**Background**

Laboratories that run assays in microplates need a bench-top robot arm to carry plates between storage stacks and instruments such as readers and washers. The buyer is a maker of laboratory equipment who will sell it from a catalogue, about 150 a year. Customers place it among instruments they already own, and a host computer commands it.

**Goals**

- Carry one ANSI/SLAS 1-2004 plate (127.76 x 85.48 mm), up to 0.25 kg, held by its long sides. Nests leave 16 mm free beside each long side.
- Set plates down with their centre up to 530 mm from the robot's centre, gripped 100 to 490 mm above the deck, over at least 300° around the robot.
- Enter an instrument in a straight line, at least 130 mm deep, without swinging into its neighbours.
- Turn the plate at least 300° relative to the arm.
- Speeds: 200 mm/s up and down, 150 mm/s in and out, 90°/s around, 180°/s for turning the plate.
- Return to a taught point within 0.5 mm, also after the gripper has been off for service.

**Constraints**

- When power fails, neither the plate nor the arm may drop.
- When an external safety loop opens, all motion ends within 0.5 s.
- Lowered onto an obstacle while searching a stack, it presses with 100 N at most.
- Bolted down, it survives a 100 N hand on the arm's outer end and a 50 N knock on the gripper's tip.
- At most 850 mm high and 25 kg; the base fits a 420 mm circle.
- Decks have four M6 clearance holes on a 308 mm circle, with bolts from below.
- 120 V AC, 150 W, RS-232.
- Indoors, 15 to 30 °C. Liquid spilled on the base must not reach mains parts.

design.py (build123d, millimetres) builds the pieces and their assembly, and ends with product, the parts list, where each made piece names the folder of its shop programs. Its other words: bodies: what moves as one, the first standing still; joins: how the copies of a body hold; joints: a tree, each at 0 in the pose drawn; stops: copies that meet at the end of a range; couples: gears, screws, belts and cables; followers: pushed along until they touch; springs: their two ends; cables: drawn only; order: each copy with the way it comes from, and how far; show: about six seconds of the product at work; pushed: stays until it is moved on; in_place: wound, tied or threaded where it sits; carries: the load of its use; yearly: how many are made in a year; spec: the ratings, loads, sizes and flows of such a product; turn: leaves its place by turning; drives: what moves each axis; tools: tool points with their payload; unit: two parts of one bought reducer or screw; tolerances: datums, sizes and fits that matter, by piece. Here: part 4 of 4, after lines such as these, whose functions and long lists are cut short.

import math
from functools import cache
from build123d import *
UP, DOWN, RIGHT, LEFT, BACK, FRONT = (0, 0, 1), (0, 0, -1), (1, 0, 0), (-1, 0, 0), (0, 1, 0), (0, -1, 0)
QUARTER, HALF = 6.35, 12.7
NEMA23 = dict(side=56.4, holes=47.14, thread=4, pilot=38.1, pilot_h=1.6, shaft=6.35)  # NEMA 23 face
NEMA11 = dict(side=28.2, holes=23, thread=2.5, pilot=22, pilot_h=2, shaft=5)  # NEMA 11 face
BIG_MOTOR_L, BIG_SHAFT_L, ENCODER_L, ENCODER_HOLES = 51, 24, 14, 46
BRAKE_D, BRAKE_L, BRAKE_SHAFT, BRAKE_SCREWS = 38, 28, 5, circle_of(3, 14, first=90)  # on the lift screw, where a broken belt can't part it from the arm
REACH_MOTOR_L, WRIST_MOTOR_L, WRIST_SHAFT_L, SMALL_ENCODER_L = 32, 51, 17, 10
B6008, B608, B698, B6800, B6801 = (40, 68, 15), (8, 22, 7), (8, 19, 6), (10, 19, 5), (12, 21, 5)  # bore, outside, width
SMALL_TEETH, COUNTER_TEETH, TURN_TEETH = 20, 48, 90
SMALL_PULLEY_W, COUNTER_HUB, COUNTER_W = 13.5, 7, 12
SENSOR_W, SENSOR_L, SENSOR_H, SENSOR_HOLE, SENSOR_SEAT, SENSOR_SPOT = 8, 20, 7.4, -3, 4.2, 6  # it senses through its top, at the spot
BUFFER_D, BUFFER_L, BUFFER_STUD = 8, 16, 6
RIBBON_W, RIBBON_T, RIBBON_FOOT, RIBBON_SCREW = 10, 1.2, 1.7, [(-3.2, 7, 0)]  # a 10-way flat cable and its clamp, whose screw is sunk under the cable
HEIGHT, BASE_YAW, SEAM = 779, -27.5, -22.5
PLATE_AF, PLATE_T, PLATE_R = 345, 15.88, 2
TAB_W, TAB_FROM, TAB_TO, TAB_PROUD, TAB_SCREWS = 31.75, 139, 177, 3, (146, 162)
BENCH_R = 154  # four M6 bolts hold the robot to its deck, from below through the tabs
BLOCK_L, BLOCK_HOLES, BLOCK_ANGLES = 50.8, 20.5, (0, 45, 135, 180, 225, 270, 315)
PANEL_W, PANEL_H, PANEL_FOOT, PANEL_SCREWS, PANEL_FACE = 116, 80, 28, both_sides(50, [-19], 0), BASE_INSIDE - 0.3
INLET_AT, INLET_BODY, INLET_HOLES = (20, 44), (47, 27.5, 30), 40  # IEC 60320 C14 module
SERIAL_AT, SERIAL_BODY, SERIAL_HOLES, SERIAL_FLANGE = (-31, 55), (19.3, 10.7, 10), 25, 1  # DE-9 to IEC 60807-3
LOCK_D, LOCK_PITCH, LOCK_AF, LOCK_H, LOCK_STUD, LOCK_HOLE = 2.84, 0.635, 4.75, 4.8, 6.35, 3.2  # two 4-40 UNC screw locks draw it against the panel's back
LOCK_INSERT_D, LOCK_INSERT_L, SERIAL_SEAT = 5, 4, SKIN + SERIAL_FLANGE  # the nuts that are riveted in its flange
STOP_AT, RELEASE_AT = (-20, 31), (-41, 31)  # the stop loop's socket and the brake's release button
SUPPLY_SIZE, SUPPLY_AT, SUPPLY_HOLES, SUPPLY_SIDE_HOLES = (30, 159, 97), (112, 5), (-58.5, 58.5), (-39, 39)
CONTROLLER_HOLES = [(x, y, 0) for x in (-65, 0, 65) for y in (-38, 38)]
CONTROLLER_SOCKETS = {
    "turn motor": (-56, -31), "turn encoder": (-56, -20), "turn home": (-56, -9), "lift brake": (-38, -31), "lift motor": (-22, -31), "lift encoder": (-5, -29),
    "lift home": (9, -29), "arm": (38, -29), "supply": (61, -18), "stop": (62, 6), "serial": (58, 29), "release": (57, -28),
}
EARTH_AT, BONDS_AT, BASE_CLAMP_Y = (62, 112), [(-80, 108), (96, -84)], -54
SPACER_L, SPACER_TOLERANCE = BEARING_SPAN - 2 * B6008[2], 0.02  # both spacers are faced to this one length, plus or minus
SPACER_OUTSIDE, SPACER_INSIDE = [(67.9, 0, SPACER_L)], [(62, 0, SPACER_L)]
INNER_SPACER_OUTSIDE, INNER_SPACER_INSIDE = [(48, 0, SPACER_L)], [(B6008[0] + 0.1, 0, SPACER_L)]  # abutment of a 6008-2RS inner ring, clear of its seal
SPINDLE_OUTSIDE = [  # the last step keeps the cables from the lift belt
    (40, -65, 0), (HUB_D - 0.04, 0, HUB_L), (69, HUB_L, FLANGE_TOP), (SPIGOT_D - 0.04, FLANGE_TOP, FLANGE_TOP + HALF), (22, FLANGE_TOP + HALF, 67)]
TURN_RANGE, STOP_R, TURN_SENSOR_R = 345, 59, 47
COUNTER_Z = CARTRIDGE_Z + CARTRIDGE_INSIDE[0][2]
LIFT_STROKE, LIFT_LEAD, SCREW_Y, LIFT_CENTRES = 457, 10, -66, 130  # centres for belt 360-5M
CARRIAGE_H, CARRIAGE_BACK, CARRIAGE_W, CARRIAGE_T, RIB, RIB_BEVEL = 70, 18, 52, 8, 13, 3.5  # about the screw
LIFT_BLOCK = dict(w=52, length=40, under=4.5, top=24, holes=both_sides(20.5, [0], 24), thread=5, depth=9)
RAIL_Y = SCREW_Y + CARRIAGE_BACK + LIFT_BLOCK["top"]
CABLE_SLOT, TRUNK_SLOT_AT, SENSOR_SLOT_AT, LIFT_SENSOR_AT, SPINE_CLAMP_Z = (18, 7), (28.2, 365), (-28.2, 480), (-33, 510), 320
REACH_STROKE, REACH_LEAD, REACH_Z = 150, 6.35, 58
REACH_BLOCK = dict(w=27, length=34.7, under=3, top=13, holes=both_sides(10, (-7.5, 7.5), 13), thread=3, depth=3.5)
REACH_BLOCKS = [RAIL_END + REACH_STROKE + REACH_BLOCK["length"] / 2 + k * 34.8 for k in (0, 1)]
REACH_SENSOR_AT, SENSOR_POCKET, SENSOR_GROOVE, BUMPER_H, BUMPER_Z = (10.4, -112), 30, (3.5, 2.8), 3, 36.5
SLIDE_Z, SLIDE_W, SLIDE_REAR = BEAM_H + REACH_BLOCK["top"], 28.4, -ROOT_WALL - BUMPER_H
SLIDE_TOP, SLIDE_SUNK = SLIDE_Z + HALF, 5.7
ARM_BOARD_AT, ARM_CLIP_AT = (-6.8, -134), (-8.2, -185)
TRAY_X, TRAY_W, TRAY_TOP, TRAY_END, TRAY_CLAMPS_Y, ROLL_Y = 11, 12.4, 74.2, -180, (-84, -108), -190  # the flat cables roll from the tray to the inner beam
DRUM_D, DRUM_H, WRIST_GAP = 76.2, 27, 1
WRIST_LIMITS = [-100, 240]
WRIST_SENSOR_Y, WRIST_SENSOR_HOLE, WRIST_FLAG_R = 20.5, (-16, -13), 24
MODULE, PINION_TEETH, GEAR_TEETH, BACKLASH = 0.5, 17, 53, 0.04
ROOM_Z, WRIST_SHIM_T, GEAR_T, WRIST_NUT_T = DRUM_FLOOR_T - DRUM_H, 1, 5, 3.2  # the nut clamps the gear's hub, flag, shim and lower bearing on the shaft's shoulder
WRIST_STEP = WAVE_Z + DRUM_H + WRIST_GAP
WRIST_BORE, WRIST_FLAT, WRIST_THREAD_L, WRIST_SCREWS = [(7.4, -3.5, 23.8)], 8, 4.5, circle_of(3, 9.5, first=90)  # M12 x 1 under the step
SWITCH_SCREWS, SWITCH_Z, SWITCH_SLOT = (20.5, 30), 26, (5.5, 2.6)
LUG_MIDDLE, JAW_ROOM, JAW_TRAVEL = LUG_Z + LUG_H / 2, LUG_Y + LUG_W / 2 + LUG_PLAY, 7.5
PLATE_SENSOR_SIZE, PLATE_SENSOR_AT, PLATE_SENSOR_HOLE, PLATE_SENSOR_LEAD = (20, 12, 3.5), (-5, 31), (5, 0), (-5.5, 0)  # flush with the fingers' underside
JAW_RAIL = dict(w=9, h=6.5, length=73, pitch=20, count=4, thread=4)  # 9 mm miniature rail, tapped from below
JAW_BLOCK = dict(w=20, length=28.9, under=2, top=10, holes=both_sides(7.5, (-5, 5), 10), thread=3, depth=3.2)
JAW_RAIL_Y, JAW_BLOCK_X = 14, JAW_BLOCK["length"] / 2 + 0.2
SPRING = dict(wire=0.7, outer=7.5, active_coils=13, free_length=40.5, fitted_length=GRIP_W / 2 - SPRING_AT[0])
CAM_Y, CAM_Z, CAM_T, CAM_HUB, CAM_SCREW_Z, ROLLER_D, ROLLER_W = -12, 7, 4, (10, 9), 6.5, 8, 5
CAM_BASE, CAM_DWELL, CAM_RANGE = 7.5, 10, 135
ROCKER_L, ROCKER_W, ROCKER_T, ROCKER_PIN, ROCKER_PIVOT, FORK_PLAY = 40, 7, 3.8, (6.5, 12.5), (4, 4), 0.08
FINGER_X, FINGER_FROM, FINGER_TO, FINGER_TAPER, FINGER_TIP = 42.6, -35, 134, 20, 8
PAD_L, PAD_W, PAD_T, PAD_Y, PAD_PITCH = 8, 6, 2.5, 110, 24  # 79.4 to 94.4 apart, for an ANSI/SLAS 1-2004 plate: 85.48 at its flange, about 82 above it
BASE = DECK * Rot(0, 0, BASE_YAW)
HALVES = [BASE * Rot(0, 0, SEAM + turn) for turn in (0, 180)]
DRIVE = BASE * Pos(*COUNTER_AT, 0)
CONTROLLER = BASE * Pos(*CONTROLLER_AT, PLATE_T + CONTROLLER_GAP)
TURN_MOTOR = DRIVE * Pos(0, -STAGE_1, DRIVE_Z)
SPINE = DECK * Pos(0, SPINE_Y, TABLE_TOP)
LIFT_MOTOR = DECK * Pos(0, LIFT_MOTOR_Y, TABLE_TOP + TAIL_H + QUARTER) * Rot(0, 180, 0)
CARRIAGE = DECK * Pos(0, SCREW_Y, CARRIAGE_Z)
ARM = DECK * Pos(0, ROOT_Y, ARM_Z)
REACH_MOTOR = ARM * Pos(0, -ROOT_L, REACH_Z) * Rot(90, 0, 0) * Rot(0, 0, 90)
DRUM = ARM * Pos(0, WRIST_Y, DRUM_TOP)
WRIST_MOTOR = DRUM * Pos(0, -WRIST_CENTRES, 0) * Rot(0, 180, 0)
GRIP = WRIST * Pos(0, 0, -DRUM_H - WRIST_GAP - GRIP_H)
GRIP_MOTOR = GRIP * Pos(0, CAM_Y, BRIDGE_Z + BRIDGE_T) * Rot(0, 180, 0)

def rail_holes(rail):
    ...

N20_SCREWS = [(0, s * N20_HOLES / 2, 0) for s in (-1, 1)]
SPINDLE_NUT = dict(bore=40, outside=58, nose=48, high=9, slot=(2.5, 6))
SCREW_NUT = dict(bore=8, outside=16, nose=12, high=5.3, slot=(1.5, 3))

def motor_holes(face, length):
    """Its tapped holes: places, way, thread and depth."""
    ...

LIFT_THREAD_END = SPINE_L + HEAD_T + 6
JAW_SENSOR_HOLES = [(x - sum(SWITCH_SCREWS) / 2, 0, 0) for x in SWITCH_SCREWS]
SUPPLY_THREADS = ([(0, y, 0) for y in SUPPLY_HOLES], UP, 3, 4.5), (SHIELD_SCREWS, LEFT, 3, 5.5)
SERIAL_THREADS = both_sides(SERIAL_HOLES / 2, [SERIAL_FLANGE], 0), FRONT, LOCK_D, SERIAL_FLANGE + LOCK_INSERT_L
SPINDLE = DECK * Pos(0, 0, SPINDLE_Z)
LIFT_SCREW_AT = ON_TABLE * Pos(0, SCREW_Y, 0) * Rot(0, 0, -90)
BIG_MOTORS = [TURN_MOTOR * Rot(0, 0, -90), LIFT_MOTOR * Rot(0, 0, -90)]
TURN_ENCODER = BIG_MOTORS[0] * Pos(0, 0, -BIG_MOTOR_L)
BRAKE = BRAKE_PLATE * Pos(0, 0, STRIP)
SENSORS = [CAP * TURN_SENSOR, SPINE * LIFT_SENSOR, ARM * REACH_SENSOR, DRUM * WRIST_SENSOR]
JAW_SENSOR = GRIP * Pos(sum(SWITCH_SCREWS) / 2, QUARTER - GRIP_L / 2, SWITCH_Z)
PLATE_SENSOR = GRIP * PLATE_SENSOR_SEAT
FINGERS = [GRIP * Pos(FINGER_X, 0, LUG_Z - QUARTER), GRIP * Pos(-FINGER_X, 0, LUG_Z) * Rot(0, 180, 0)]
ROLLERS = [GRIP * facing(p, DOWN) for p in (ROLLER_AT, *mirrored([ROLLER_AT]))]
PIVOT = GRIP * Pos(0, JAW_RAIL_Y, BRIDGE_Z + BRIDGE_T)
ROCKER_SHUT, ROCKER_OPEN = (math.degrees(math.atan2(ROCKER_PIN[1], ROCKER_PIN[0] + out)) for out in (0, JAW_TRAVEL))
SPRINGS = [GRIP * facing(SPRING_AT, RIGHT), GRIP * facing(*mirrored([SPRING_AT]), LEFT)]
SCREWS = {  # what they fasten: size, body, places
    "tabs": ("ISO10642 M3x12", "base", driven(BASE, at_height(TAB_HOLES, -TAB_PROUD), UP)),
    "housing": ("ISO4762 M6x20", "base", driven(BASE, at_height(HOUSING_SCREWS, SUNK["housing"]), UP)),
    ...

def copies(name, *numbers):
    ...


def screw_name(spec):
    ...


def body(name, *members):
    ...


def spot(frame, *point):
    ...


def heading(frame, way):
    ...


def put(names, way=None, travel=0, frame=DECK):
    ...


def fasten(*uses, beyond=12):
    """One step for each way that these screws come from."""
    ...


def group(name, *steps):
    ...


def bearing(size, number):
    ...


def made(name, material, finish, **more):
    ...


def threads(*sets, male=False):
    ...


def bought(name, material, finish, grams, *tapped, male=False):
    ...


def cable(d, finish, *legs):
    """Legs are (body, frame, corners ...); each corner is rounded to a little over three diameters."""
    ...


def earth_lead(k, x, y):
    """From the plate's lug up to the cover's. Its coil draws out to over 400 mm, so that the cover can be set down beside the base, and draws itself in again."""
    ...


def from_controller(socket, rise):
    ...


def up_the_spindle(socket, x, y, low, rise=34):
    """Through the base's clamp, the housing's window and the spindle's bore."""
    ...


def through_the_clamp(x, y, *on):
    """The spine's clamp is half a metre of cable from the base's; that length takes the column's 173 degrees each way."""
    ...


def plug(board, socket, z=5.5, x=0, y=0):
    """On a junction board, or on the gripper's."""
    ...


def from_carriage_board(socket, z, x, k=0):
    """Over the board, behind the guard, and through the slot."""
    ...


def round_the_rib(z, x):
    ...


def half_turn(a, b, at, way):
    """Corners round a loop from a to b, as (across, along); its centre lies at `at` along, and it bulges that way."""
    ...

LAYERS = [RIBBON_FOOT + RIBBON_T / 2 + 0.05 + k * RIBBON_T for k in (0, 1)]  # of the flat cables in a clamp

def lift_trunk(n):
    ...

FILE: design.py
def reach_trunk(n):
    k, upper, lower = 1.3 * n, TRAY_TOP + LAYERS[n], SLIDE_TOP + LAYERS[1 - n]
    loop = [(TRAY_X, y, z) for z, y in half_turn(upper, lower, ROLL_Y, -1)]
    return cable(
        RIBBON_T, "grey rubber", ("carriage", *plug(0, "out", 3.6 + k, x=3)), ("carriage", CARRIAGE, (32.6 + k, 14, 75), (32.6 + k, 4, 75), *round_the_rib(64.2 + k, 2)),
        ("carriage", ARM, (2 + k, -16, 77.3), (2 + k, -58, 77.3), (TRAY_X + 2, -70, upper), (TRAY_X, -82, upper), (TRAY_X, TRAY_END, upper)),
        ("inner arm", ARM, *loop, (TRAY_X, -104, lower), (TRAY_X + 2, -93, lower), (6, -90, 49.5 - k), (ARM_BOARD_AT[0], -92, 49.5 - k)), ("inner arm", *plug(1, "in", 4.9 - k, x=-3)))


def along_the_beam(board_end, x, z, *on):
    """From the inner arm's board through the clip, on the side away from the rolling loop."""
    clip_x, clip_y = ARM_CLIP_AT
    return ("inner arm", *board_end), ("inner arm", ARM, (clip_x + x, -162, z), (clip_x + x, clip_y + 9, SLIDE_TOP + 3.2), (clip_x + x, clip_y - 8, SLIDE_TOP + 3.2), (clip_x + x, -204, 49), *on)


ALU, SHEET, STEEL, STAINLESS, GALVANISED = "aluminium 6061-T6", "aluminium 5052-H32", "steel C45", "stainless steel 304", "galvanised steel DX51D"
TEAL, BLACK, BRIGHT = "#2b8aa6 paint", "#1d1d20 anodised aluminium", "aluminium"
TURN_MOTOR_NAME = "stepper motor NEMA 23 x 51, 1.0 N m, 2 A, 1.4 ohm, 3 mH, double shaft"
LIFT_MOTOR_NAME = "stepper motor NEMA 23 x 51, 1.0 N m, 2 A, 1.4 ohm, 3 mH, single shaft"
REACH_MOTOR_NAME = "stepper motor NEMA 11 x 32, 0.07 N m, 0.67 A, with integral lead screw 6.35 x 6.35, flange nut and preloaded bearings for 90 N of thrust"
WRIST_MOTOR_NAME = "stepper motor NEMA 11 x 51, 0.14 N m, 0.67 A, double shaft"
GRIP_MOTOR_NAME = "DC gear motor N20, 12 V 0.3 A, 1000:1, 0.4 N m"
LIFT_SCREW_NAME = "lead screw 12 x 10 with turned ends and anti-backlash flange nut"
ROLLER_NAME = "miniature needle cam follower 8 x 5 with M4 stud"
WRIST_GEAR_NAME = "anti-backlash spur gear module 0.5, 53 teeth, hardened 17-4 PH, hub 15 x 5 with D-bore 12, free half sprung to 0.15 N m"
SUPPLY_END = SUPPLY_AT[1] + SUPPLY_SIZE[1] / 2
TERMINAL_X, INLET_BACK = SUPPLY_AT[0] + 7, PANEL_FACE - INLET_BODY[2]
INLET_Z = PLATE_T + INLET_AT[1]
TURN_RATIO = COUNTER_TEETH * TURN_TEETH / SMALL_TEETH**2
LIFT_STALL = 90  # N downward: 56 from the motor at its lowering current, and 34 of arm and payload
TURN_LIMITS = [BASE_YAW - TURN_RANGE / 2, BASE_YAW + TURN_RANGE / 2]

product = {
    "name": "Microplate handling robot",
    "yearly": 150,
    "pieces": {
        **made("Base plate", ALU, BLACK), **made("Locating tab", ALU, BLACK), **made("Cover block", ALU, BRIGHT),
        **made("Rear wall", SHEET, TEAL), **made("Front wall", SHEET, TEAL), **made("Base lid", SHEET, TEAL), **made("Seam strap", SHEET, TEAL),
        **made("Inlet panel", SHEET, BRIGHT), **made("Controller board", "FR4", "green plastic"), **made("Junction board", "FR4", "green plastic"),
        **made("Drip shield", SHEET, BRIGHT), **made("Heat bar", ALU, BRIGHT),
        **made("Gripper board", "FR4", "green plastic"), **made("Cable guard", STAINLESS, "stainless steel"), **made("Lift flag", GALVANISED, "zinc steel"),
        **made("Bearing housing", ALU, BRIGHT), **made("Bearing spacer", ALU, BRIGHT), **made("Bearing cap", STAINLESS, "stainless steel"),
        **made("Spindle", STEEL, "blackened steel", threads=threads(([(0, 0, SPINDLE_OUTSIDE[0][1])], UP, 40, 9, 1.5), male=True)),
        **made("Turn pulley", ALU, BRIGHT), **made("Drive plate", ALU, BRIGHT), **made("Drive post", ALU, BRIGHT),
        **made("Countershaft housing", ALU, BRIGHT), **made("Countershaft", STEEL, "blackened steel"),
        **made("Turntable", ALU, BLACK), **made("Gusset", ALU, BLACK), **made("Front post", ALU, BLACK), **made("Spine", ALU, BLACK),
        **made("Top plate", ALU, BLACK), **made("Bearing keeper", STAINLESS, "stainless steel"), **made("Brake plate", STAINLESS, "stainless steel"), **made("Lift motor plate", ALU, BRIGHT), **made("Carriage", ALU, BLACK),
        **made("Column shell", SHEET, TEAL), **made("Column back", SHEET, TEAL), **made("Column cap", SHEET, TEAL),
        **made("Root block", ALU, BLACK), **made("Outer beam", ALU, BLACK), **made("End stop", "acetal (POM)", "black plastic"), **made("Inner beam", ALU, BLACK),
        **made("Reach motor plate", ALU, BRIGHT), **made("Cable tray", STAINLESS, "stainless steel"), **made("Nut bracket", ALU, BRIGHT),
        **made("Sleeve", SHEET, TEAL), **made("Sleeve flank", SHEET, TEAL), **made("Nose cover", SHEET, TEAL), **made("Nose flank", SHEET, TEAL), **made("Nose cap", SHEET, TEAL),
        **made("Wrist drum", ALU, BLACK), **made("Drum floor", ALU, BLACK), **made("Wrist flag", GALVANISED, "zinc steel"),
        **made("Wrist shaft", "stainless steel 303", "stainless steel", threads=threads(([(0, 0, WRIST_STEP)], DOWN, B6801[0], WRIST_THREAD_L, 1), male=True)),
        **made("Gripper housing", ALU, BLACK), **made("Gripper floor", ALU, BLACK), **made("Motor bridge", STAINLESS, "stainless steel"),
        **made("Right side plate", STAINLESS, "stainless steel"), **made("Left side plate", STAINLESS, "stainless steel"),
        **made("Grip cam", "brass C360", "brass"), **made("Rocker", "brass C360", "brass"), **made("Right jaw", ALU, BLACK), **made("Left jaw", ALU, BLACK),
        **made("Jaw spring", "spring steel", "steel"),
        **made("Finger", "aluminium 7075-T6", BRIGHT), **made("Finger pad", "silicone", "light grey rubber"),
        **made("Inner spacer", STEEL, "blackened steel"),
        **{screw_name(spec): {"bought": spec, "finish": "stainless steel"} for spec, _, _ in SCREWS.values()},
        **{f"Bearing {size} {ring}": {"bought": f"BEARING {size}"} for size in (608, 698, 6800, 6801) for ring in ("outer", "inner")},
        "Bearing 6008 outer": bought("ball bearing 6008-2RS, 40 x 68 x 15", "steel", "steel", 125),
        "Bearing 6008 inner": bought("ball bearing 6008-2RS, 40 x 68 x 15", "steel", "steel", 65),
        "Spindle locknut": bought("self-locking shaft nut KM8, M40 x 1.5", "steel", "steel", 85, ([(0, 0, 0)], DOWN, 40, SPINDLE_NUT["high"], 1.5)),
        "Lift screw locknut": bought("self-locking shaft nut M8 x 0.75", "steel", "steel", 4, ([(0, 0, 0)], DOWN, 8, SCREW_NUT["high"], 0.75)),
        "Clinch nut": {"bought": "CLINCH M3"}, "Socket nut": {"bought": "ISO4035 M8x1"}, "Board nut": {"bought": "ISO4032 M2"},
        "Screw lock": bought("D-sub screw lock 4-40 UNC, 4.8 high", "steel", "zinc steel", 1, ([(0, 0, 0)], DOWN, LOCK_D, LOCK_STUD, LOCK_PITCH), male=True),
        "Reach magnet": {"bought": "MAGNET 3x2"}, "Wrist dowel": {"bought": "ISO2338 3x8"},
        "Gap pad": bought("thermal gap pad 28 x 12.7 x 2, 3 W/(m K), self-adhesive", "silicone", "light grey rubber", 2),
        "Toothed washer": bought("toothed lock washer DIN 6797 A 4.3", "steel", "zinc steel", 0.2),
        "Tray nut": {"bought": "ISO4032 M2.5"}, "Grommet": bought("flanged grommet 6.8 x 8 x 4", "rubber", "black rubber", 0.1),
        "Spine grommet": bought("oval grommet 18 x 7", "rubber", "black rubber", 0.2), "Root grommet": bought("oval grommet 18 x 8", "rubber", "black rubber", 0.2),
        "Cable liner": bought("flanged PTFE cable bush sleeve 6.4 x 7.4", "PTFE", "white plastic", 0.6),
        "Dowel": {"bought": "ISO2338 4x12"}, "Bumper": {"bought": "FOOT 10x3"}, "Home magnet": {"bought": "MAGNET 6x3"}, "Jaw magnet": {"bought": "MAGNET 6x3"},
        "Spindle dowel": {"bought": "ISO2338 4x24"}, **{name: {"bought": "ISO2338 3x10"} for name in ("Locating pin", "Wrist stop pin", "Jaw pin")},
        "Wrist shim": bought("shim ring 12 x 14.5 x 1", "steel", "steel", 0.4),
        "Wrist nut": bought("thin nut M12 x 1, 15 across the flats, set with thread locker", "steel", "zinc steel", 2, ([(0, 0, 0)], UP, B6801[0], WRIST_NUT_T, 1)),
        "Wave washer": bought("wave washer for a 10 mm bearing's inner ring, 1.3 free, 25 N at 0.8", "spring steel", "steel", 0.1),
        "Shoulder screw": bought("shoulder screw 4 x 4, M3", "stainless steel", "stainless steel", 1, ([(0, 0, 0)], DOWN, 3, 4), male=True),
        "Stop pin": bought("hardened dowel pin ISO 8734 5 x 26", "steel", "steel", 4),
        "Stop sleeve": bought("polyurethane rubber sleeve 4.8 x 8 x 13, 90 Shore A", "rubber", "black rubber", 0.5),
        "Shim": bought("shim ring 8 x 11 x 0.5", "steel", "steel", 0.2),
        "Controller spacer": bought("round spacer 3.2 x 6 x 8", "PA6", "white plastic", 0.2),
        "Brake spacer": bought("aluminium round spacer 3.2 x 6 x 8", "aluminium", "aluminium", 0.4),
        "Warning label": bought("printed self-adhesive label 80 x 24: BOLT DOWN BEFORE SWITCHING ON", "PC", "white plastic", 0.7),
        **{name: bought("round spacer 2.2 x 4 x 3", "PA6", "white plastic", 0.05) for name in ("Junction spacer", "Guard spacer")},
        "Cable clip": bought("self-adhesive cable clip", "PA6", "white plastic", 1),
        "Ribbon clamp": bought("flat cable clamp, 10 wide, for a countersunk screw", "PA6", "white plastic", 0.5),
        "Harness clamp": bought("screw-mount cable clamp with tie, 18 x 14", "PA6", "white plastic", 2),
        "Buffer": bought("polyurethane rubber buffer 8 x 16 with M4 stud, 90 Shore A", "rubber", "black rubber", 2, ([(0, 0, 0)], DOWN, 4, BUFFER_STUD), male=True),
        "Mains inlet": bought("IEC C14 mains inlet 120 V 4 A with switch, fuse and filter", "PA6", "black plastic", 60),
        "Serial socket": bought("D-sub DE-9 socket with 4-40 UNC inserts, RS-232", "steel", "steel", 8, (*SERIAL_THREADS, LOCK_PITCH)),
        "Stop loop socket": bought("M8 panel socket, 24 V, for the external stop loop", "brass", "nickel", 6, ([(0, 0, 0)], DOWN, 8, 8, 1), male=True),
        "Release button": bought("momentary push button M8, 24 V 1 A, to release the lift brake", "brass", "nickel", 5, ([(0, 0, 0)], DOWN, 8, 8, 1), male=True),
        "Earth lug": bought("ring terminal M4", "copper", "tin", 1),
        "Power supply": bought("enclosed power supply 120 V AC to 24 V 6.5 A 150 W", "aluminium", "aluminium", 480, *SUPPLY_THREADS),
        "Hall sensor": bought("Hall proximity sensor 5 V, 8 x 20 x 7.4", "PBT-GF30", "black plastic", 3),
        "Home sensor": bought("flush inductive proximity sensor 5 V, top sensing, range 2.5, 8 x 20 x 7.4", "PBT-GF30", "black plastic", 3),
        "Jaw sensor": bought("flat Hall switch 5 V, 15 mT, sensing at its middle", "PBT-GF30", "black plastic", 1, (JAW_SENSOR_HOLES, BACK, 2, 4)),
        "Plate sensor": bought("flat convergent reflective sensor 5 V, end sensing, range 2 to 25, 20 x 12 x 3.5", "PBT-GF30", "black plastic", 2),
        "Turn motor": bought(TURN_MOTOR_NAME, "steel", "black paint", 480, *motor_holes(NEMA23, BIG_MOTOR_L)),
        "Turn rotor": bought(TURN_MOTOR_NAME, "steel", "steel", 170),
        "Lift motor": bought(LIFT_MOTOR_NAME, "steel", "black paint", 480, *motor_holes(NEMA23, BIG_MOTOR_L)),
        "Lift rotor": bought(LIFT_MOTOR_NAME, "steel", "steel", 167),
        "Reach motor": bought(REACH_MOTOR_NAME, "steel", "black paint", 85, *motor_holes(NEMA11, REACH_MOTOR_L)),
        "Wrist motor": bought(WRIST_MOTOR_NAME, "steel", "black paint", 145, *motor_holes(NEMA11, WRIST_MOTOR_L)),
        "Wrist rotor": bought(WRIST_MOTOR_NAME, "steel", "steel", 50),
        "Grip motor": bought(GRIP_MOTOR_NAME, "steel", "steel", 10, (N20_SCREWS, DOWN, 1.6, 2.5)),
        "Grip motor shaft": bought(GRIP_MOTOR_NAME, "steel", "steel", 1),
        "Lift brake": bought("power-off brake 38 x 28, bore 5, 24 V 4 W, 0.25 N m", "steel", "black paint", 130, (BRAKE_SCREWS, UP, 3, 5.5)),
        "Encoder": bought("optical kit encoder 5 V, 400 lines, with index", "PC", "black plastic", 18),
        "Small encoder": bought("miniature optical kit encoder 5 V, 400 lines, adhesive base", "PC", "black plastic", 5),
        "Motor pulley": bought("timing pulley 20-5M-09, bore 6.35", "aluminium", "aluminium", 25, ([(NEMA23["shaft"] / 2, 0, SMALL_PULLEY_W / 2)], RIGHT, 4, 10)),
        "Shaft pulley": bought("timing pulley 20-5M-09, bore 8", "aluminium", "aluminium", 24, ([(B608[0] / 2, 0, SMALL_PULLEY_W / 2)], RIGHT, 4, 9)),
        "Counter pulley": bought("timing pulley 48-5M-09, bore 8", "aluminium", "aluminium", 140, ([(B608[0] / 2, 0, COUNTER_HUB / 2)], RIGHT, 4, 8)),
        "First belt": bought("timing belt HTD 340-5M-09", "rubber", "black rubber", 11),
        "Second belt": bought("timing belt HTD 520-5M-09", "rubber", "black rubber", 17),
        "Lift belt": bought("timing belt HTD 360-5M-09", "rubber", "black rubber", 12),
        "Wrist pinion": bought("hardened spur gear module 0.5, 17 teeth, bore 5, with hub", "steel", "steel", 4, ([(NEMA11["shaft"] / 2, 0, 3)], RIGHT, 3, 2.5)),
        "Wrist gear": bought(WRIST_GEAR_NAME, "stainless steel", "stainless steel", 9),
        "Sprung half": bought(WRIST_GEAR_NAME, "stainless steel", "stainless steel", 7),
        "Roller stud": bought(ROLLER_NAME, "steel", "steel", 2, ([(0, 0, 0)], DOWN, 4, 6), male=True),
        "Cam roller": bought(ROLLER_NAME, "steel", "steel", 1),
        "Jaw rail": bought("miniature rail MGN9 x 73, tapped from below", "steel", "steel", 28, ([(0, y, 0) for y in rail_holes(JAW_RAIL)], UP, 4, JAW_RAIL["h"])),
        "Jaw block": bought("ball block MGN9C", "steel", "steel", 16, (JAW_BLOCK["holes"], DOWN, 3, JAW_BLOCK["depth"])),
        "Lift rail": bought("profile rail 15 x 540", "steel", "blackened steel", 675),
        "Lift block": bought("flanged short ball block for a 15 mm profile rail", "steel", "steel", 120, (LIFT_BLOCK["holes"], DOWN, 5, LIFT_BLOCK["depth"])),
        "Reach rail": bought("miniature rail MGN12 x 220", "steel", "steel", 143),
        "Reach block": bought("ball block MGN12C", "steel", "steel", 34, (REACH_BLOCK["holes"], DOWN, 3, REACH_BLOCK["depth"])),
        "Lift screw": bought(LIFT_SCREW_NAME, "stainless steel", "stainless steel", 436, ([(0, 0, LIFT_THREAD_END)], DOWN, 8, 7, 0.75), male=True),
        "Lift nut": bought(LIFT_SCREW_NAME, "acetal (POM)", "black plastic", 12),
        "Reach screw": bought(REACH_MOTOR_NAME, "stainless steel", "stainless steel", 61),
        "Reach nut": bought(REACH_MOTOR_NAME, "acetal (POM)", "black plastic", 2),
    },
    "bodies": {
        "base": body("base", "Base plate-1"),
        "turn rotor": body("turn rotor", "Turn rotor-1", "Motor pulley-1"),
        "countershaft": body("countershaft", "Countershaft-1", "Counter pulley-1", "Shaft pulley-1", copies("Bearing 608 inner", 1, 2)),
        "column": body(
            "column", "Spindle-1", "Spindle locknut-1", copies("Bearing 6008 inner", 1, 2), "Inner spacer-1", "Turn pulley-1", "Home magnet-1", "Stop pin-1", "Stop sleeve-1", "Turntable-1",
            "Spindle dowel-1", copies("Locating pin", 1, 2), copies("Buffer", 1, 2, 3, 4), copies("Gusset", 1, 2), copies("Front post", 1, 2),
            "Spine-1", "Harness clamp-2", "Ribbon clamp-1", copies("Spine grommet", 1, 2),
            "Lift rail-1", "Home sensor-1", "Top plate-1", "Bearing keeper-1", "Bearing 608 outer-3", copies("Bearing 698 outer", 1, 2), "Lift motor plate-1",
            "Lift motor-1", "Lift brake-1", "Brake plate-1", copies("Brake spacer", 1, 2), "Small encoder-3", "Lift belt-1", "Column shell-1", "Column back-1", "Column cap-1"),
        "lift rotor": body("lift rotor", "Lift rotor-1", "Motor pulley-2"),
        "lift screw": body("lift screw", "Lift screw-1", "Shaft pulley-2", "Bearing 608 inner-3", copies("Bearing 698 inner", 1, 2), "Shim-1", "Lift screw locknut-1"),
        "carriage": body(
            "carriage", "Carriage-1", copies("Lift block", 1, 2), "Lift nut-1", copies("Junction spacer", 1, 2), "Junction board-1", copies("Dowel", 1, 2), "Root block-1",
            "Root grommet-1", "Bumper-1", "Outer beam-1", "Reach rail-1", "End stop-1", "Hall sensor-2", "Reach motor plate-1", "Reach motor-1", "Small encoder-1",
            "Sleeve-1", "Sleeve flank-1", "Cable guard-1", copies("Guard spacer", 1, 2), "Lift flag-1", copies("Ribbon clamp", 2, 3), "Cable tray-1", "Tray nut-1",
            copies("Locating pin", 3, 4)),
        "reach screw": body("reach screw", "Reach screw-1"),
        "inner arm": body(
            "inner arm", "Inner beam-1", copies("Reach block", 1, 2), "Reach nut-1", "Nut bracket-1", copies("Junction spacer", 3, 4), "Junction board-2", "Nose cover-1",
            "Nose flank-1", "Nose cap-1", "Wrist drum-1", "Drum floor-1", "Wrist motor-1", "Small encoder-2", "Home sensor-2", "Bearing 6800 outer-1", "Bearing 6801 outer-1",
            "Ribbon clamp-4", "Cable clip-1", "Reach magnet-1", copies("Locating pin", 5, 6)),
        "wrist rotor": body("wrist rotor", "Wrist rotor-1", "Wrist pinion-1"),
        "gripper": body(
            "gripper", "Wrist shaft-1", "Wrist shim-1", "Wrist flag-1", "Wrist gear-1", "Sprung half-1", "Wrist nut-1", "Wave washer-1", "Bearing 6800 inner-1", "Bearing 6801 inner-1",
            "Gripper housing-1", "Wrist stop pin-1", "Gripper floor-1", "Right side plate-1", "Left side plate-1",
            copies("Junction spacer", 5, 6), "Gripper board-1", copies("Board nut", 1, 2), "Jaw sensor-1", "Plate sensor-1", "Motor bridge-1", "Grip motor-1",
            "Wrist dowel-1", "Cable liner-1", "Grommet-1", "Jaw rail-1", "Shoulder screw-1", copies("Jaw spring", 1, 2)),
        "cam": body("cam", "Grip motor shaft-1", "Grip cam-1"),
        "right jaw": body("right jaw", "Right jaw-1", "Jaw block-1", "Roller stud-1", "Jaw pin-1", "Jaw magnet-1", "Finger-1", copies("Finger pad", 1, 2)),
        "left jaw": body("left jaw", "Left jaw-1", "Jaw block-2", "Roller stud-2", "Jaw pin-2", "Finger-2", copies("Finger pad", 3, 4)),
        "right roller": ["Cam roller-1"], "left roller": ["Cam roller-2"], "rocker": ["Rocker-1"],
    },
    "joins": [
        # The covers' seams are TIG welded and dressed before the powder coat.
        *[[a, b, "weld"] for a, b in (
            ("Rear wall-1", "Base lid-1"), ("Front wall-1", "Base lid-2"), ("Seam strap-1", "Base lid-1"), ("Seam strap-2", "Base lid-2"),
            ("Column shell-1", "Column back-1"), ("Column shell-1", "Column cap-1"), ("Column back-1", "Column cap-1"), ("Sleeve-1", "Sleeve flank-1"),
            ("Nose cover-1", "Nose flank-1"), ("Nose cover-1", "Nose cap-1"), ("Nose flank-1", "Nose cap-1"))],
        *[[nut, "Inlet panel-1", "press"] for nut in copies("Clinch nut", 1, 2)],
        *[[pin, holder, "press"] for holder, *pins in (
            ("Carriage-1", "Dowel-1", "Dowel-2"), ("Spindle-1", "Spindle dowel-1"), ("Turntable-1", "Locating pin-1", "Locating pin-2"),
            ("Outer beam-1", "Locating pin-3", "Locating pin-4"), ("Wrist drum-1", "Locating pin-5", "Locating pin-6"),
            ("Gripper housing-1", "Wrist stop pin-1", "Wrist dowel-1"), ("Right jaw-1", "Jaw pin-1"), ("Left jaw-1", "Jaw pin-2"),
        ) for pin in pins],
        ["Stop pin-1", "Turn pulley-1", "press"], ["Stop sleeve-1", "Stop pin-1", "press"],
        ["Cable liner-1", "Wrist shaft-1", "press"], ["Grommet-1", "Gripper housing-1", "press"],
        ["Spine grommet-1", "Spine-1", "press"], ["Spine grommet-2", "Spine-1", "press"], ["Root grommet-1", "Root block-1", "press"],
        # Bearings are drawn at their nominal sizes. Only the outer rings of the 608s and of the wrist are pressed; the others are push fits, clamped by
        # a nut, a cap, a shoulder or the wave washer, and the lift screw's lower journal slides in its ring
        *[[ring, holder, "press"] for size, number, *holders in (
            (6008, 1, "Bearing housing-1", "Spindle-1"), (6008, 2, "Bearing housing-1", "Spindle-1"),
            (608, 1, "Countershaft housing-1", "Countershaft-1"), (608, 2, "Countershaft housing-1", "Countershaft-1"), (608, 3, "Turntable-1", "Lift screw-1"),
            (698, 1, "Top plate-1", "Lift screw-1"), (698, 2, "Top plate-1", "Lift screw-1"), (6801, 1, "Drum floor-1"), (6800, 1, "Wrist drum-1"),
        ) for ring, holder in zip(bearing(size, number), holders)],
        *[[a, b, "glue"] for a, b in (
            ("Home magnet-1", "Turn pulley-1"), ("Cable clip-1", "Inner beam-1"), ("Bumper-1", "Root block-1"), ("Small encoder-1", "Reach motor-1"), ("Small encoder-2", "Wrist motor-1"), ("Small encoder-3", "Lift brake-1"), ("Warning label-1", "Rear wall-1"),
            ("Reach magnet-1", "Inner beam-1"), ("Gap pad-1", "Heat bar-1"),
            ("Jaw magnet-1", "Right jaw-1"), ("Finger pad-1", "Finger-1"), ("Finger pad-2", "Finger-1"), ("Finger pad-3", "Finger-2"), ("Finger pad-4", "Finger-2"))],
    ],
    "joints": [
        {"name": "turn", "type": "hinge", "on": "base", "moves": "column", "at": spot(SPINDLE, 0, 0, 0), "axis": UP, "range": TURN_LIMITS},
        {"name": "countershaft", "type": "hinge", "on": "base", "moves": "countershaft", "at": spot(DRIVE, 0, 0, COUNTER_Z), "axis": UP},
        {"name": "turn rotor", "type": "hinge", "on": "base", "moves": "turn rotor", "at": spot(TURN_MOTOR, 0, 0, 0), "axis": UP},
        {"name": "lift", "type": "slide", "on": "column", "moves": "carriage", "at": spot(CARRIAGE, 0, RAIL_Y - SCREW_Y, CARRIAGE_H / 2), "axis": UP, "range": [0, LIFT_STROKE]},
        {"name": "lift screw", "type": "hinge", "on": "column", "moves": "lift screw", "at": spot(LIFT_SCREW_AT, 0, 0, 0), "axis": UP},
        {"name": "lift rotor", "type": "hinge", "on": "column", "moves": "lift rotor", "at": spot(LIFT_MOTOR, 0, 0, 0), "axis": UP},
        {"name": "reach", "type": "slide", "on": "carriage", "moves": "inner arm", "at": spot(ARM, 0, REACH_BLOCKS[0], SLIDE_Z), "axis": FRONT, "range": [0, REACH_STROKE]},
        {"name": "reach screw", "type": "hinge", "on": "carriage", "moves": "reach screw", "at": spot(REACH_MOTOR, 0, 0, 0), "axis": FRONT},
        {"name": "wrist", "type": "hinge", "on": "inner arm", "moves": "gripper", "at": spot(DRUM, 0, 0, -DRUM_H / 2), "axis": UP, "range": WRIST_LIMITS},
        {"name": "wrist rotor", "type": "hinge", "on": "inner arm", "moves": "wrist rotor", "at": spot(WRIST_MOTOR, 0, 0, 0), "axis": UP},
        {"name": "grip", "type": "hinge", "on": "gripper", "moves": "cam", "at": spot(GRIP_MOTOR, 0, 0, 0), "axis": UP, "range": [0, CAM_RANGE]},
        *[{"name": name, "type": "slide", "on": "gripper", "moves": name, "at": spot(GRIP, s * JAW_BLOCK_X, JAW_RAIL_Y, LUG_MIDDLE), "axis": heading(GRIP, (s, 0, 0)), "range": [0, JAW_TRAVEL]}
          for name, s in (("right jaw", 1), ("left jaw", -1))],
        *[{"name": f"{side} roller", "type": "hinge", "on": f"{side} jaw", "moves": f"{side} roller", "at": spot(place, 0, 0, ROLLER_W / 2), "axis": UP}
          for side, place in zip(("right", "left"), ROLLERS)],
        {"name": "rocker", "type": "hinge", "on": "gripper", "moves": "rocker", "at": spot(PIVOT, 0, 0, ROCKER_T / 2), "axis": UP, "range": [ROCKER_OPEN - ROCKER_SHUT, 0]},
    ],
    "stops": [
        *[{"joint": "turn", "at": at, "between": ["Stop sleeve-1", "Bearing cap-1"]} for at in TURN_LIMITS],
        {"joint": "lift", "at": 0, "between": ["Carriage-1", "Buffer-1"]},
        {"joint": "lift", "at": LIFT_STROKE, "between": ["Carriage-1", "Buffer-3"]},
        {"joint": "reach", "at": 0, "between": ["Inner beam-1", "Bumper-1"]},
        {"joint": "reach", "at": REACH_STROKE, "between": ["Reach block-1", "End stop-1"]},
        *[{"joint": "wrist", "at": at, "between": ["Wrist stop pin-1", "Drum floor-1"]} for at in WRIST_LIMITS],
    ],
    "couples": [
        {"follows": "countershaft", "drive": "turn", "between": ["Shaft pulley-1", "Turn pulley-1"], "belt": "Second belt-1"},
        {"follows": "turn rotor", "drive": "countershaft", "between": ["Motor pulley-1", "Counter pulley-1"], "belt": "First belt-1"},
        {"follows": "lift screw", "drive": "lift", "ratio": -360 / LIFT_LEAD, "between": ["Lift screw-1", "Lift nut-1"], "unit": True},
        {"follows": "lift rotor", "drive": "lift screw", "between": ["Motor pulley-2", "Shaft pulley-2"], "belt": "Lift belt-1"},
        {"follows": "reach screw", "drive": "reach", "ratio": -360 / REACH_LEAD, "between": ["Reach screw-1", "Reach nut-1"], "unit": True},
        {"follows": "wrist rotor", "drive": "wrist", "ratio": -GEAR_TEETH / PINION_TEETH, "between": ["Wrist pinion-1", "Wrist gear-1"]},
    ],
    "followers": [
        *[{"joint": name, "between": [roller, "Grip cam-1"], "toward": -1} for name, roller in zip(("right jaw", "left jaw"), copies("Cam roller", 1, 2))],
        {"joint": "rocker", "between": ["Rocker-1", "Jaw pin-1"], "pushed": True},
    ],
    "springs": [
        {"copy": f"Jaw spring-{k + 1}", "from": [("right jaw", "left jaw")[k], spot(place, 0, 0, 0)], "to": ["gripper", spot(place, 0, 0, SPRING["fitted_length"])]}
        for k, place in enumerate(SPRINGS)
    ],

    # Peak is the motor's holding or stall torque at its driver's RMS current, rated what is left of it at full speed; both after the gearing's losses.
    # The lift's figures hold upward; downward its driver is limited to LIFT_STALL.
    "drives": [
        {"joint": "turn", "by": ["Turn motor-1", "Turn rotor-1"], "rated": 0.5 * TURN_RATIO * 0.9, "peak": 0.75 * TURN_RATIO * 0.9, "speed": 90},
        {"joint": "lift", "by": ["Lift motor-1", "Lift rotor-1"], "rated": 110, "peak": 265, "speed": 200, "brake": True},
        {"joint": "reach", "by": ["Reach motor-1", "Reach screw-1"], "rated": 25, "peak": 44, "speed": 150},
        {"joint": "wrist", "by": ["Wrist motor-1", "Wrist rotor-1"], "rated": 0.3, "peak": 0.39, "speed": 180},
        {"joint": "grip", "by": ["Grip motor-1", "Grip motor shaft-1"], "rated": 0.15, "peak": 0.2, "speed": 150},
    ],
    "tools": [{"on": "Gripper floor-1", "at": spot(GRIP, 0, PAD_Y, 0), "payload_kg": 0.25}],
    "carries": [{"on": copies("Finger pad", 1, 2, 3, 4), "newtons": 2.5}],
    # Rails: 120 V AC from the fused, switched inlet to the supply, with earth to a stud of its own on the base plate, and a wire from there to each base cover.
    #   24 V 6.5 A from the supply to the controller, fused at 5 A; 5 V 1 A from its converter for logic, encoders and sensors.
    #   Motor rail: 24 V behind a soft-start switch Q2 and the relay K1, which the external stop loop holds in; logic keeps running when it drops.
    #   Stop category 1: the open loop takes the brake's supply away at once, and the processor brakes every axis under power (the column in 0.2 s and
    #   9 degrees). The capacitor C37 holds K1 and the drivers for 0.35 s or more; then the drivers go off and K1 drops, whatever the processor does.
    #   The processor reads loop and rail, so it finds a welded contact, and it closes Q2 again only on a reset from the host.
    #   A driver's fault line pulls the rail's signal down; that of the turn or lift driver, like a dead rail, also drops the brake through Q7.
    #   The button on the inlet panel releases the brake while it is held, also with the loop open, so that the arm can be lifted by hand.
    #   Its motor then feeds the rail, which the suppressor D9 holds under the drivers' limit.
    # On each board, sockets of one series and pin count have one pin-out, so that no lead fits where it would do harm.
    # Every encoder and sensor input has a pull-up of 2k2 and a filter of 2n2.
    # Turn: driver U5 (1.5 A RMS, 2.1 A crest, half of that at rest), encoder with index, which refines the Hall sensor's edge, and home inputs, by three
    #   cables in the base. U5 and U6 lose 2 W each at most, through filled vias, the gap pad and the heat bar into the base plate.
    # Lift: driver U6 (1.5 A RMS, 2.1 A crest), brake output Q1 (0.17 A), encoder and home inputs, by four torsion-rated cables through the spindle.
    #   Brake and encoder sit on the screw. When it leaves the motor's steps by 18 degrees, or 0.5 mm of travel, the processor drops the brake.
    #   Its direction line also sets its current, so no program can press down with more than 0.45 A crest: 0.16 N m, or 90 N with the arm's weight.
    #   In a descent faster than about 70 mm/s, a rate that a stalled motor cannot follow, the step pulses raise that current through Q9, to 1.15 A at full speed.
    # Arm: two 10-way flat cables, one for the motors and a shielded one for the signals, which hang in a clamped loop to the carriage's junction board.
    #   They are slit to single cores where they twist in the spindle, and from each clamp to its plug.
    #   Reach: driver A3 (0.67 A RMS, set to 0.95 A crest), encoder and Hall home inputs, from that board behind the guard and through the slot.
    #   Wrist: driver A4 (0.67 A RMS, set to 0.95 A crest), encoder and home inputs, by the two rolling flat cables and the inner arm's junction board.
    #   Grip: bridge U3 (half duty, limited to 0.16 A, which the gearbox bears), jaw and plate inputs, by six loose PTFE cores through the wrist shaft,
    #   whose 2-way and 4-way plugs pass the liner. The jaw sensor trips with the cam at 113 to 120 degrees, and the motor runs on for 0.1 s,
    #   onto the dwell; the closing stroke is timed from there.
    # A flat cable is drawn round, at its thickness, and a twisted pair or a bundle of cores as one wire
    "cables": [
        *[cable(2.4, colour, ("base", BASE, (x, INLET_BACK, INLET_Z), (x, y, INLET_Z), (TERMINAL_X, y, z), (TERMINAL_X, SUPPLY_END, z)))
          for colour, x, y, z in (("black rubber", 36, 103, 52), ("white rubber", 28, 99, 62))],
        cable(2.4, "green rubber", ("base", BASE, (20, INLET_BACK, INLET_Z - 8), (20, EARTH_AT[1], INLET_Z - 8), (20, EARTH_AT[1], PLATE_T + 2.2), (EARTH_AT[0] - 15, EARTH_AT[1], PLATE_T + 2.2))),
        cable(2.4, "green rubber", ("base", BASE, (10, INLET_BACK, INLET_Z - 8), (10, 95, INLET_Z - 8), (TERMINAL_X, 95, 40), (TERMINAL_X, SUPPLY_END, 40))),
        earth_lead(0, -96, 104), earth_lead(1, 104, -102),
        *[cable(2.4, colour, ("base", BASE, (TERMINAL_X, SUPPLY_END, z), (TERMINAL_X, 100, z), (x, 100, z), (x, -80, z)),
                ("base", CONTROLLER, (CONTROLLER_SOCKETS["supply"][0], CONTROLLER_SOCKETS["supply"][1] + pole, z - 24), (CONTROLLER_SOCKETS["supply"][0], CONTROLLER_SOCKETS["supply"][1] + pole, 10)))
          for colour, x, z, pole in (("red rubber", 91, 94, -2), ("black rubber", 87, 84, 2))],
        cable(4, "grey rubber", from_controller("serial", 47), ("base", BASE, (73, 85, 71), (SERIAL_AT[0], 112, 71), (SERIAL_AT[0], PANEL_FACE - SERIAL_SEAT - SERIAL_BODY[2], 71))),
        cable(3, "yellow rubber", from_controller("stop", 36), ("base", BASE, (82, -60, 60), (78, 70, 47), (STOP_AT[0], 84, 47), (STOP_AT[0], PANEL_FACE - 13, 47))),
        *[cable(1.5, "blue rubber", ("base", CONTROLLER * Pos(k, 0, 0), *from_controller("release", 29)[2:]),
                ("base", BASE * Pos(k, 0, 0), (66, -60, 53), (66, 66, 41 + k), (RELEASE_AT[0], 78, 41 + k), (RELEASE_AT[0], 120, 47), (RELEASE_AT[0], PANEL_FACE - 13, 47))) for k in (-1.25, 1.25)],
        cable(4.5, "black rubber", from_controller("turn motor", 30), ("base", BASE, (-98, -112, 54), (-98, -84, 42)), ("base", BIG_MOTORS[0], (NEMA23["side"] / 2 + 3.4, 0, 5 - BIG_MOTOR_L))),
        cable(3.5, "grey rubber", from_controller("turn encoder", 22), ("base", BASE, (-70, -108, 40), (-98, -96, 30)), ("base", TURN_ENCODER, (26, 0, -7))),
        cable(2, "black rubber", from_controller("turn home", 42), ("base", BASE, (-20, -TURN_SENSOR_R, 66), (-20, -TURN_SENSOR_R, 110.6)), ("base", SENSORS[0], (0, -SENSOR_L / 2, 3.7))),
        cable(4.5, "black rubber", *up_the_spindle("lift motor", -2.2, 0, 22), through_the_clamp(-1, 1, (-1, 32, 500), (-1, 32, 420), (0, 16, 300), (0, 16, 226.5)),
              ("column", BIG_MOTORS[1], (NEMA23["side"] / 2 + 3.4, 0, 6 - BIG_MOTOR_L))),
        cable(3, "black rubber", *up_the_spindle("lift brake", -6.6, 0, 22), through_the_clamp(-6, 1.5), ("column", BRAKE, (-6, 1.5 - SCREW_Y, 10), (0, BRAKE_D / 2, 10))),
        cable(3.5, "grey rubber", *up_the_spindle("lift encoder", 2.6, 0, 22), through_the_clamp(4.5, 0), ("column", BRAKE, (4.5, -SCREW_Y, BRAKE_L + 5), (0, 11, BRAKE_L + 5))),
        cable(2, "black rubber", *up_the_spindle("lift home", 6.4, 0, 22), through_the_clamp(-6.5, -5),
              ("column", SPINE, (SENSOR_SLOT_AT[0], 16, SENSOR_SLOT_AT[1] - 50), (SENSOR_SLOT_AT[0], 16, SENSOR_SLOT_AT[1]), (SENSOR_SLOT_AT[0] - 1.5, -3.7, SENSOR_SLOT_AT[1])),
              ("column", SENSORS[1], (0, -SENSOR_L / 2, 3.7))),
        *map(lift_trunk, (0, 1)),
        *[cable(1.3, colour, *from_carriage_board("motor", 60.5 + k, 4, k), ("carriage", ARM, (4, -21, 73.2 + k)))
          for colour, k in (("red rubber", -0.7), ("black rubber", 0.7))],
        cable(1.6, "grey rubber", *from_carriage_board("encoder", 62.7, -1), ("carriage", ARM, (-1, -14, 74.8), (-1, -14, REACH_Z + 11))),
        cable(1.6, "black rubber", ("carriage", *plug(0, "home")), ("carriage", CARRIAGE, (40.3, 17, 56), (40.3, 6, 46), *round_the_rib(46, 12)[:2], (14.5, -9.5, 36), (12, -12.7, 22), (12, -12.7, 6), (7.5, -18, 2.2)),
              ("carriage", ARM, (8.5, 4.5, 14.3), (REACH_SENSOR_AT[0], -1, 14.3)), ("carriage", SENSORS[2], (0, -SENSOR_L / 2, 3.8))),
        *map(reach_trunk, (0, 1)),
        *[cable(1.3, colour, *along_the_beam(plug(1, "motor", 7.5, y=k), k - 0.9, 54, (-9 + k, -226, 52), (-4 + k, -237, 55))) for colour, k in (("red rubber", -0.7), ("black rubber", 0.7))],
        cable(1.6, "grey rubber", *along_the_beam(plug(1, "encoder", 7, y=-1), -3.1, 53, (-11.3, -220, 66), (0, -230, 66), (0, -243.5, 66))),
        cable(1.1, "black rubber", *along_the_beam(plug(1, "home", 6, y=-2), -4.4, 51),
              ("inner arm", DRUM, (*WRIST_SENSOR_HOLE, 40), (*WRIST_SENSOR_HOLE, -13), (-19.5, 0, -13), (-14.5, WRIST_SENSOR_Y - 4, -13)), ("inner arm", SENSORS[3], (-1.5, -SENSOR_L / 2, 4))),
        *[cable(1.6, "black rubber", *along_the_beam(plug(1, "out", 3.6, x=3, y=k), 2.5 + k, 48.2), ("inner arm", DRUM, (k, 14, 40), (k, 0, 40), (k, 0, 0)),
                ("gripper", GRIP, (k, 0, 56), (k, 0, 43.3 - k), (20, -2 - 2 * k, 43.3 - k)), ("gripper", *plug(2, socket))) for socket, k in (("drive", -0.85), ("signals", 0.85))],
        *[cable(1.2, colour, ("gripper", *plug(2, "motor", y=k)), ("gripper", GRIP, (20, -4, 28 + k), (13, CAM_Y, 40 + k), (5, CAM_Y, 40 + k)))
          for colour, k in (("red rubber", -0.7), ("black rubber", 0.7))],
        *[cable(1, colour, ("gripper", *plug(2, "jaw", y=k)), ("gripper", GRIP, (10, -23, 27 + k), (10, -32.6, SWITCH_Z + k)), ("gripper", JAW_SENSOR, (-7.2, 2, k)))
          for colour, k in (("black rubber", -1.1), ("white rubber", 0), ("red rubber", 1.1))],
        cable(1.4, "grey rubber", ("gripper", *plug(2, "plate")), ("gripper", GRIP, (24, -13, 32), (16, 10, 32)), ("gripper", PLATE_SENSOR, (*PLATE_SENSOR_LEAD, 29), (*PLATE_SENSOR_LEAD, 0))),
    ],
    # The belts are endless: each is laid over its pulleys (the lift belt before the screw goes down) and tensioned in its plate's slots
    "order": [
        group("bearing unit",  # each bearing goes on the spindle by its inner ring, against an anvil; the housing follows, and the cap is screwed on through the pulley
              put(bearing(6008, 2)), group("bearing cap", put("Bearing cap-1"), put("Hall sensor-1", UP, 15), *fasten("turn sensor")), put("@bearing cap", UP, 10),
              group("spindle", put("Spindle-1"), put("Spindle dowel-1", UP, 30), put("Turn pulley-1", DOWN, 100), *fasten("turn pulley"), put(["Home magnet-1", "Stop pin-1"], DOWN, 20),
                    put("Stop sleeve-1", DOWN, 20)),
              put("@spindle", UP, 90), put("Inner spacer-1", DOWN, 60), put("Bearing spacer-1", DOWN, 60), put(bearing(6008, 1), DOWN, 35), put("Bearing housing-1", DOWN, 80),
              *fasten("bearing cap", beyond=40), put("Spindle locknut-1", DOWN, 50)),  # the nut is tightened to 40 N m, by a socket through the housing's foot
        group("turn drive",
              put("Drive plate-1"),
              group("countershaft", put("Countershaft-1"), put(bearing(608, 1), DOWN, 15), put(bearing(608, 2), UP, 55), put("Countershaft housing-1", DOWN, 40)),
              put("@countershaft", DOWN, 50), *fasten("countershaft housing"),
              put(["Turn motor-1", "Turn rotor-1"], DOWN, 35), *fasten("turn motor"), put("Encoder-1", DOWN, 20), *fasten("turn encoder"),
              put("Motor pulley-1", UP, 25), *fasten("turn motor pulley"), put("Counter pulley-1", UP, 45), *fasten("counter pulley"),
              put("Shaft pulley-1", UP, 25), *fasten("counter pinion"), {"put": ["First belt-1"], "in_place": "wound"}),
        group("inlet panel",
              put("Inlet panel-1"), put(copies("Clinch nut", 1, 2), FRONT, 10, BASE), put(["Mains inlet-1", "Stop loop socket-1", "Release button-1"], BACK, 40, BASE),
              *fasten("inlet"), put(copies("Socket nut", 1, 2), FRONT, 30, BASE), put("Serial socket-1", FRONT, 20, BASE), put(copies("Screw lock", 1, 2), BACK, 20, BASE)),
        group("supply", put("Power supply-1"), put("Drip shield-1", RIGHT, 45, BASE), *fasten("drip shield")),
        group("base",
              put("Base plate-1"), put(copies("Locating tab", 1, 2, 3, 4), DOWN, 15), *fasten("tabs"),
              put(copies("Cover block", *range(1, len(BLOCK_ANGLES) + 1)), UP, 15), *fasten("cover blocks"), put("Harness clamp-1", UP, 15), *fasten("base clamp"),
              put("Heat bar-1", UP, 15), *fasten("heat bar"), put("Gap pad-1", UP, 15),
              put(copies("Controller spacer", *range(1, len(CONTROLLER_HOLES) + 1)), UP, 25), put("Controller board-1", UP, 20), *fasten("controller"),
              put(copies("Drive post", 1, 2, 3, 4), UP, 30), *fasten("drive posts"), put("@turn drive", UP, 90), *fasten("drive plate"),
              put("@bearing unit", UP, 130), *fasten("housing"), {"put": ["Second belt-1"], "in_place": "wound"},
              put("@inlet panel", UP, 30), *fasten("panel", beyond=120), put(copies("Toothed washer", 1, 2, 3), UP, 130), put(copies("Earth lug", 1, 2, 3), UP, 130),
              *fasten("earth", beyond=120),
              put("@supply", UP, 120), *fasten("supply")),
        put("@base"),
        group("lift screw",  # its bearings go on by their inner rings, with the screw's lower end on an anvil
              put(["Lift screw-1", "Lift nut-1"]),
              group("top plate", put("Top plate-1"), put(copies("Buffer", 3, 4), DOWN, 15), put(bearing(698, 1), UP, 20), put(bearing(698, 2), UP, 15)),
              put("@top plate", UP, 95), put("Shim-1", UP, 55), put("Lift screw locknut-1", UP, 55), put("Bearing keeper-1", UP, 55), *fasten("keeper"),
              put(copies("Brake spacer", 1, 2), UP, 15),
              group("lift brake", put("Brake plate-1"), put("Lift brake-1", UP, 15), *fasten("brake"), put("Small encoder-3", UP, 15)),
              put("@lift brake", UP, 50), *fasten("brake plate")),
        group("spine",
              put("Spine-1"), put("Lift rail-1", FRONT, 20), *fasten("lift rail"), put(["Home sensor-1", "Ribbon clamp-1", *copies("Spine grommet", 1, 2)], FRONT, 15),
              *fasten("lift sensor", "loop top"), put("Harness clamp-2", BACK, 50), *fasten("spine clamp", beyond=45),
              put("Gusset-1", LEFT, 15), put("Gusset-2", RIGHT, 15), *fasten("spine"),
              put("Lift block-2", DOWN, 110), put("Lift block-1", DOWN, 70), put("Carriage-1", FRONT, 20), *fasten("carriage"), put(copies("Dowel", 1, 2), FRONT, 15),
              put(copies("Guard spacer", 1, 2), RIGHT, 35), put("Cable guard-1", FRONT, 45), *fasten("cable guard", beyond=25), put("Ribbon clamp-2", FRONT, 15), *fasten("loop end"),
              put(copies("Junction spacer", 1, 2), RIGHT, 20), put("Junction board-1", RIGHT, 20), *fasten("carriage board"), put("Lift flag-1", LEFT, 20), *fasten("lift flag"),
              put("@lift screw", UP, 600), *fasten("lift nut", "top of spine"), put("Shaft pulley-2", DOWN, 35), *fasten("lift screw pulley"),
              put(copies("Front post", 1, 2), FRONT, 30), *fasten("top of posts")),
        group("column",  # the gussets follow the channel's width, in the clearance of the turntable's holes
              put("Turntable-1"), put(bearing(608, 3), UP, 15), put([*copies("Buffer", 1, 2), *copies("Locating pin", 1, 2)], UP, 15),
              put("@spine", UP, 30), *fasten("gussets", "front posts")),
        put("@column", UP, 45), *fasten("turntable"),
        group("lift motor",
              put("Lift motor plate-1"), put(["Lift motor-1", "Lift rotor-1"], UP, 35), *fasten("lift motor"),
              put("Motor pulley-2", DOWN, 25), *fasten("lift motor pulley")),
        put("@lift motor", BACK, 110), *fasten("lift motor plate"), {"put": ["Lift belt-1"], "in_place": "wound"},
        group("root", put("Root block-1"), put("Bumper-1", FRONT, 55), put("Root grommet-1", BACK, 15)), put("@root", FRONT, 40), *fasten("neck", beyond=45),
        group("beams",
              put("Outer beam-1"), put(copies("Locating pin", 3, 4), UP, 15), put("Reach rail-1", UP, 15), *fasten("reach rail"), put("Hall sensor-2", UP, 20), *fasten("reach sensor"),
              put("Reach block-2", FRONT, 235), put("Reach block-1", FRONT, 200), put("End stop-1", FRONT, 10), *fasten("end stop"),
              group("inner beam", put("Inner beam-1"), put("Reach magnet-1", DOWN, 15)), put("@inner beam", UP, 30), *fasten("inner beam")),
        {"put": ["@beams"], "path": [[0, 0, -8], [0, -70, 0]]}, *fasten("root"),
        *[step for k, side in enumerate(("rear", "front"), 1) for step in (
            group(f"{side} cover",
                  put(f"{side.title()} wall-1"), put(f"Base lid-{k}", UP, 10), put(f"Seam strap-{k}", DOWN, 10),
                  put(f"Toothed washer-{k + 3}", DOWN, 130), put(f"Earth lug-{k + 3}", DOWN, 130), *fasten(f"{side} earth", beyond=120)),
            put(f"@{side} cover", BACK, 220, HALVES[k - 1]))],
        *fasten("walls", "lids"), put("Warning label-1", BACK, 20, BASE),
        group("reach motor",
              put("Reach motor plate-1"), put(["Reach motor-1", "Reach screw-1", "Reach nut-1"], BACK, 190), *fasten("reach motor"), put("Small encoder-1", BACK, 15),
              put("Nut bracket-1", DOWN, 30), *fasten("reach nut")),
        {"put": ["@reach motor"], "path": [[0, -50, 0], [0, 0, 60]]}, *fasten("reach motor plate", "nut bracket"),
        put(copies("Junction spacer", 3, 4), LEFT, 30), put(["Junction board-2", "Cable clip-1"], LEFT, 30), *fasten("arm board", beyond=40),
        put("Ribbon clamp-4", RIGHT, 20), *fasten("roll end"), put("Cable tray-1", UP, 25), *fasten("cable tray"),
        put("Ribbon clamp-3", UP, 15), *fasten("roll start"), put("Tray nut-1", DOWN, 6),
        group("wrist",
              put("Wrist drum-1"), put(bearing(6800, 1), DOWN, 30), put(copies("Locating pin", 5, 6), UP, 15),
              group("wrist motor", put(["Wrist motor-1", "Wrist rotor-1"]), put("Small encoder-2", UP, 15), put("Wrist pinion-1", DOWN, 20), *fasten("pinion")),
              put("@wrist motor", UP, 30), *fasten("wrist motor"), put("Home sensor-2", DOWN, 30), *fasten("wrist sensor"),
              group("wrist shaft", put("Drum floor-1"), put(bearing(6801, 1), UP, 12), put("Wrist shaft-1", DOWN, 30),
                    *[put(names, UP, 25) for names in ("Wrist shim-1", "Wrist flag-1", ["Wrist gear-1", "Sprung half-1"], "Wrist nut-1", "Wave washer-1")], put("Cable liner-1", UP, 35)),
              # The sprung half meets the pinion first; with the motor holding, the shaft is turned against the springs until the fixed half follows it in.
              put("@wrist shaft", DOWN, 35), *fasten("drum floor"),
              group("housing", put("Gripper housing-1"), put(["Grommet-1", "Wrist stop pin-1", "Wrist dowel-1"], UP, 15)),
              put("@housing", DOWN, 15), *fasten("wrist flange"), put("Jaw sensor-1", DOWN, 25), *fasten("jaw sensor"),
              group("jaws",
                    put("Gripper floor-1"), put("Plate sensor-1", DOWN, 15), *fasten("plate sensor"),
                    group("jaw guide", put("Jaw rail-1"), put("Jaw block-1", RIGHT, 45, GRIP), put("Jaw block-2", LEFT, 45, GRIP)), put("@jaw guide", UP, 20), *fasten("jaw rail"),
                    group("grip motor", put("Motor bridge-1"), put(["Grip motor-1", "Grip motor shaft-1"], UP, 15), *fasten("grip motor"), put("Grip cam-1", DOWN, 15), *fasten("cam")),
                    put("@grip motor", UP, 20), *fasten("bridge"),
                    group("right jaw", put("Right jaw-1"), put(["Roller stud-1", "Cam roller-1"], DOWN, 20), put(["Jaw pin-1", "Jaw magnet-1"], UP, 15)),
                    group("left jaw", put("Left jaw-1"), put(["Roller stud-2", "Cam roller-2"], DOWN, 20), put("Jaw pin-2", UP, 15)),
                    put("@right jaw", UP, 50), put("@left jaw", UP, 50), *fasten("right jaw", "left jaw"), put("Rocker-1", UP, 30), put("Shoulder screw-1", UP, 15),
                    put("Jaw spring-1", RIGHT, 35, GRIP), put("Jaw spring-2", LEFT, 35, GRIP)),
              put("@jaws", DOWN, 50), *fasten("gripper floor"),
              group("side plate",
                    put("Right side plate-1"), *fasten("gripper board"), put(copies("Junction spacer", 5, 6), LEFT, 15, GRIP), put("Gripper board-1", LEFT, 15, GRIP),
                    put(copies("Board nut", 1, 2), LEFT, 10, GRIP)),
              put("@side plate", RIGHT, 25, GRIP), put("Left side plate-1", LEFT, 20, GRIP), *fasten("side plates"),
              put(copies("Finger", 1, 2), DOWN, 15), *fasten("right finger", "left finger"),
              put(copies("Finger pad", 1, 2), LEFT, 10, GRIP), put(copies("Finger pad", 3, 4), RIGHT, 10, GRIP)),
        {"put": ["@wrist"], "path": [[0, 0, -8], [0, -150, 0]]}, *fasten("drum"),
        group("nose cover", put("Nose cover-1"), put("Nose flank-1", LEFT, 10), put("Nose cap-1", FRONT, 10)), put("@nose cover", FRONT, 240), *fasten("nose"),
        group("sleeve", put("Sleeve-1"), put("Sleeve flank-1", LEFT, 10)), put("@sleeve", UP, 100), *fasten("sleeve"),
        # The arm's leads are plugged into the carriage's board while the column is open. The cover's slot then passes over the neck, and the arm is run up to bare the lowest screws.
        group("column cover", put("Column shell-1"), put("Column back-1", BACK, 10), put("Column cap-1", UP, 10)), put("@column cover", UP, 660), *fasten("column front", "column back"),
    ],
    "show": [
        {"move": {"lift": 300, "grip": CAM_RANGE}, "seconds": 1.5},
        {"move": {"turn": 60, "wrist": 180, "reach": 120}, "seconds": 1.2},
        {"move": {"lift": 120}, "seconds": 0.9},
        {"move": {"grip": 40}, "seconds": 0.7},
        {"move": {"lift": 440, "reach": 0}, "seconds": 1.6},
        {"move": {"turn": -70, "wrist": 90, "reach": 150}, "seconds": 1.5},
        {"move": {"lift": 260}, "seconds": 0.9},
        {"move": {"grip": CAM_RANGE}, "seconds": 0.7},
    ],
    "tolerances": {
        name: {"datums": [[r, 0, 0]], "features": [{"at": [r, 0, SPACER_L], "place": SPACER_TOLERANCE}]}
        for name, r in (("Bearing spacer", SPACER_INSIDE[0][0] / 2 + 1), ("Inner spacer", INNER_SPACER_INSIDE[0][0] / 2 + 1))
    },
    "spec": {
        "grams": 20000,  # an estimate
        "size": [None, None, TAB_PROUD + HEIGHT], "volts": 120, "watts": 150, "mates": [["Base plate-1", f"PCD {2 * BENCH_R}"]],
        "loads": [  # a knock on a finger's tip, the lift stalled on the other's, and a hand that leans on the arm
            {"on": "Finger-1", "newtons": 50, "way": DOWN, "at": spot(FINGERS[0], QUARTER / 2, FINGER_TO - 8, QUARTER)},
            {"on": "Finger-2", "newtons": LIFT_STALL, "way": UP, "at": spot(FINGERS[1], QUARTER / 2, FINGER_TO - 8, QUARTER)},
            {"on": "Wrist drum-1", "newtons": 100, "way": DOWN, "at": spot(DRUM, 0, 0, 0)},
        ],
    },
}
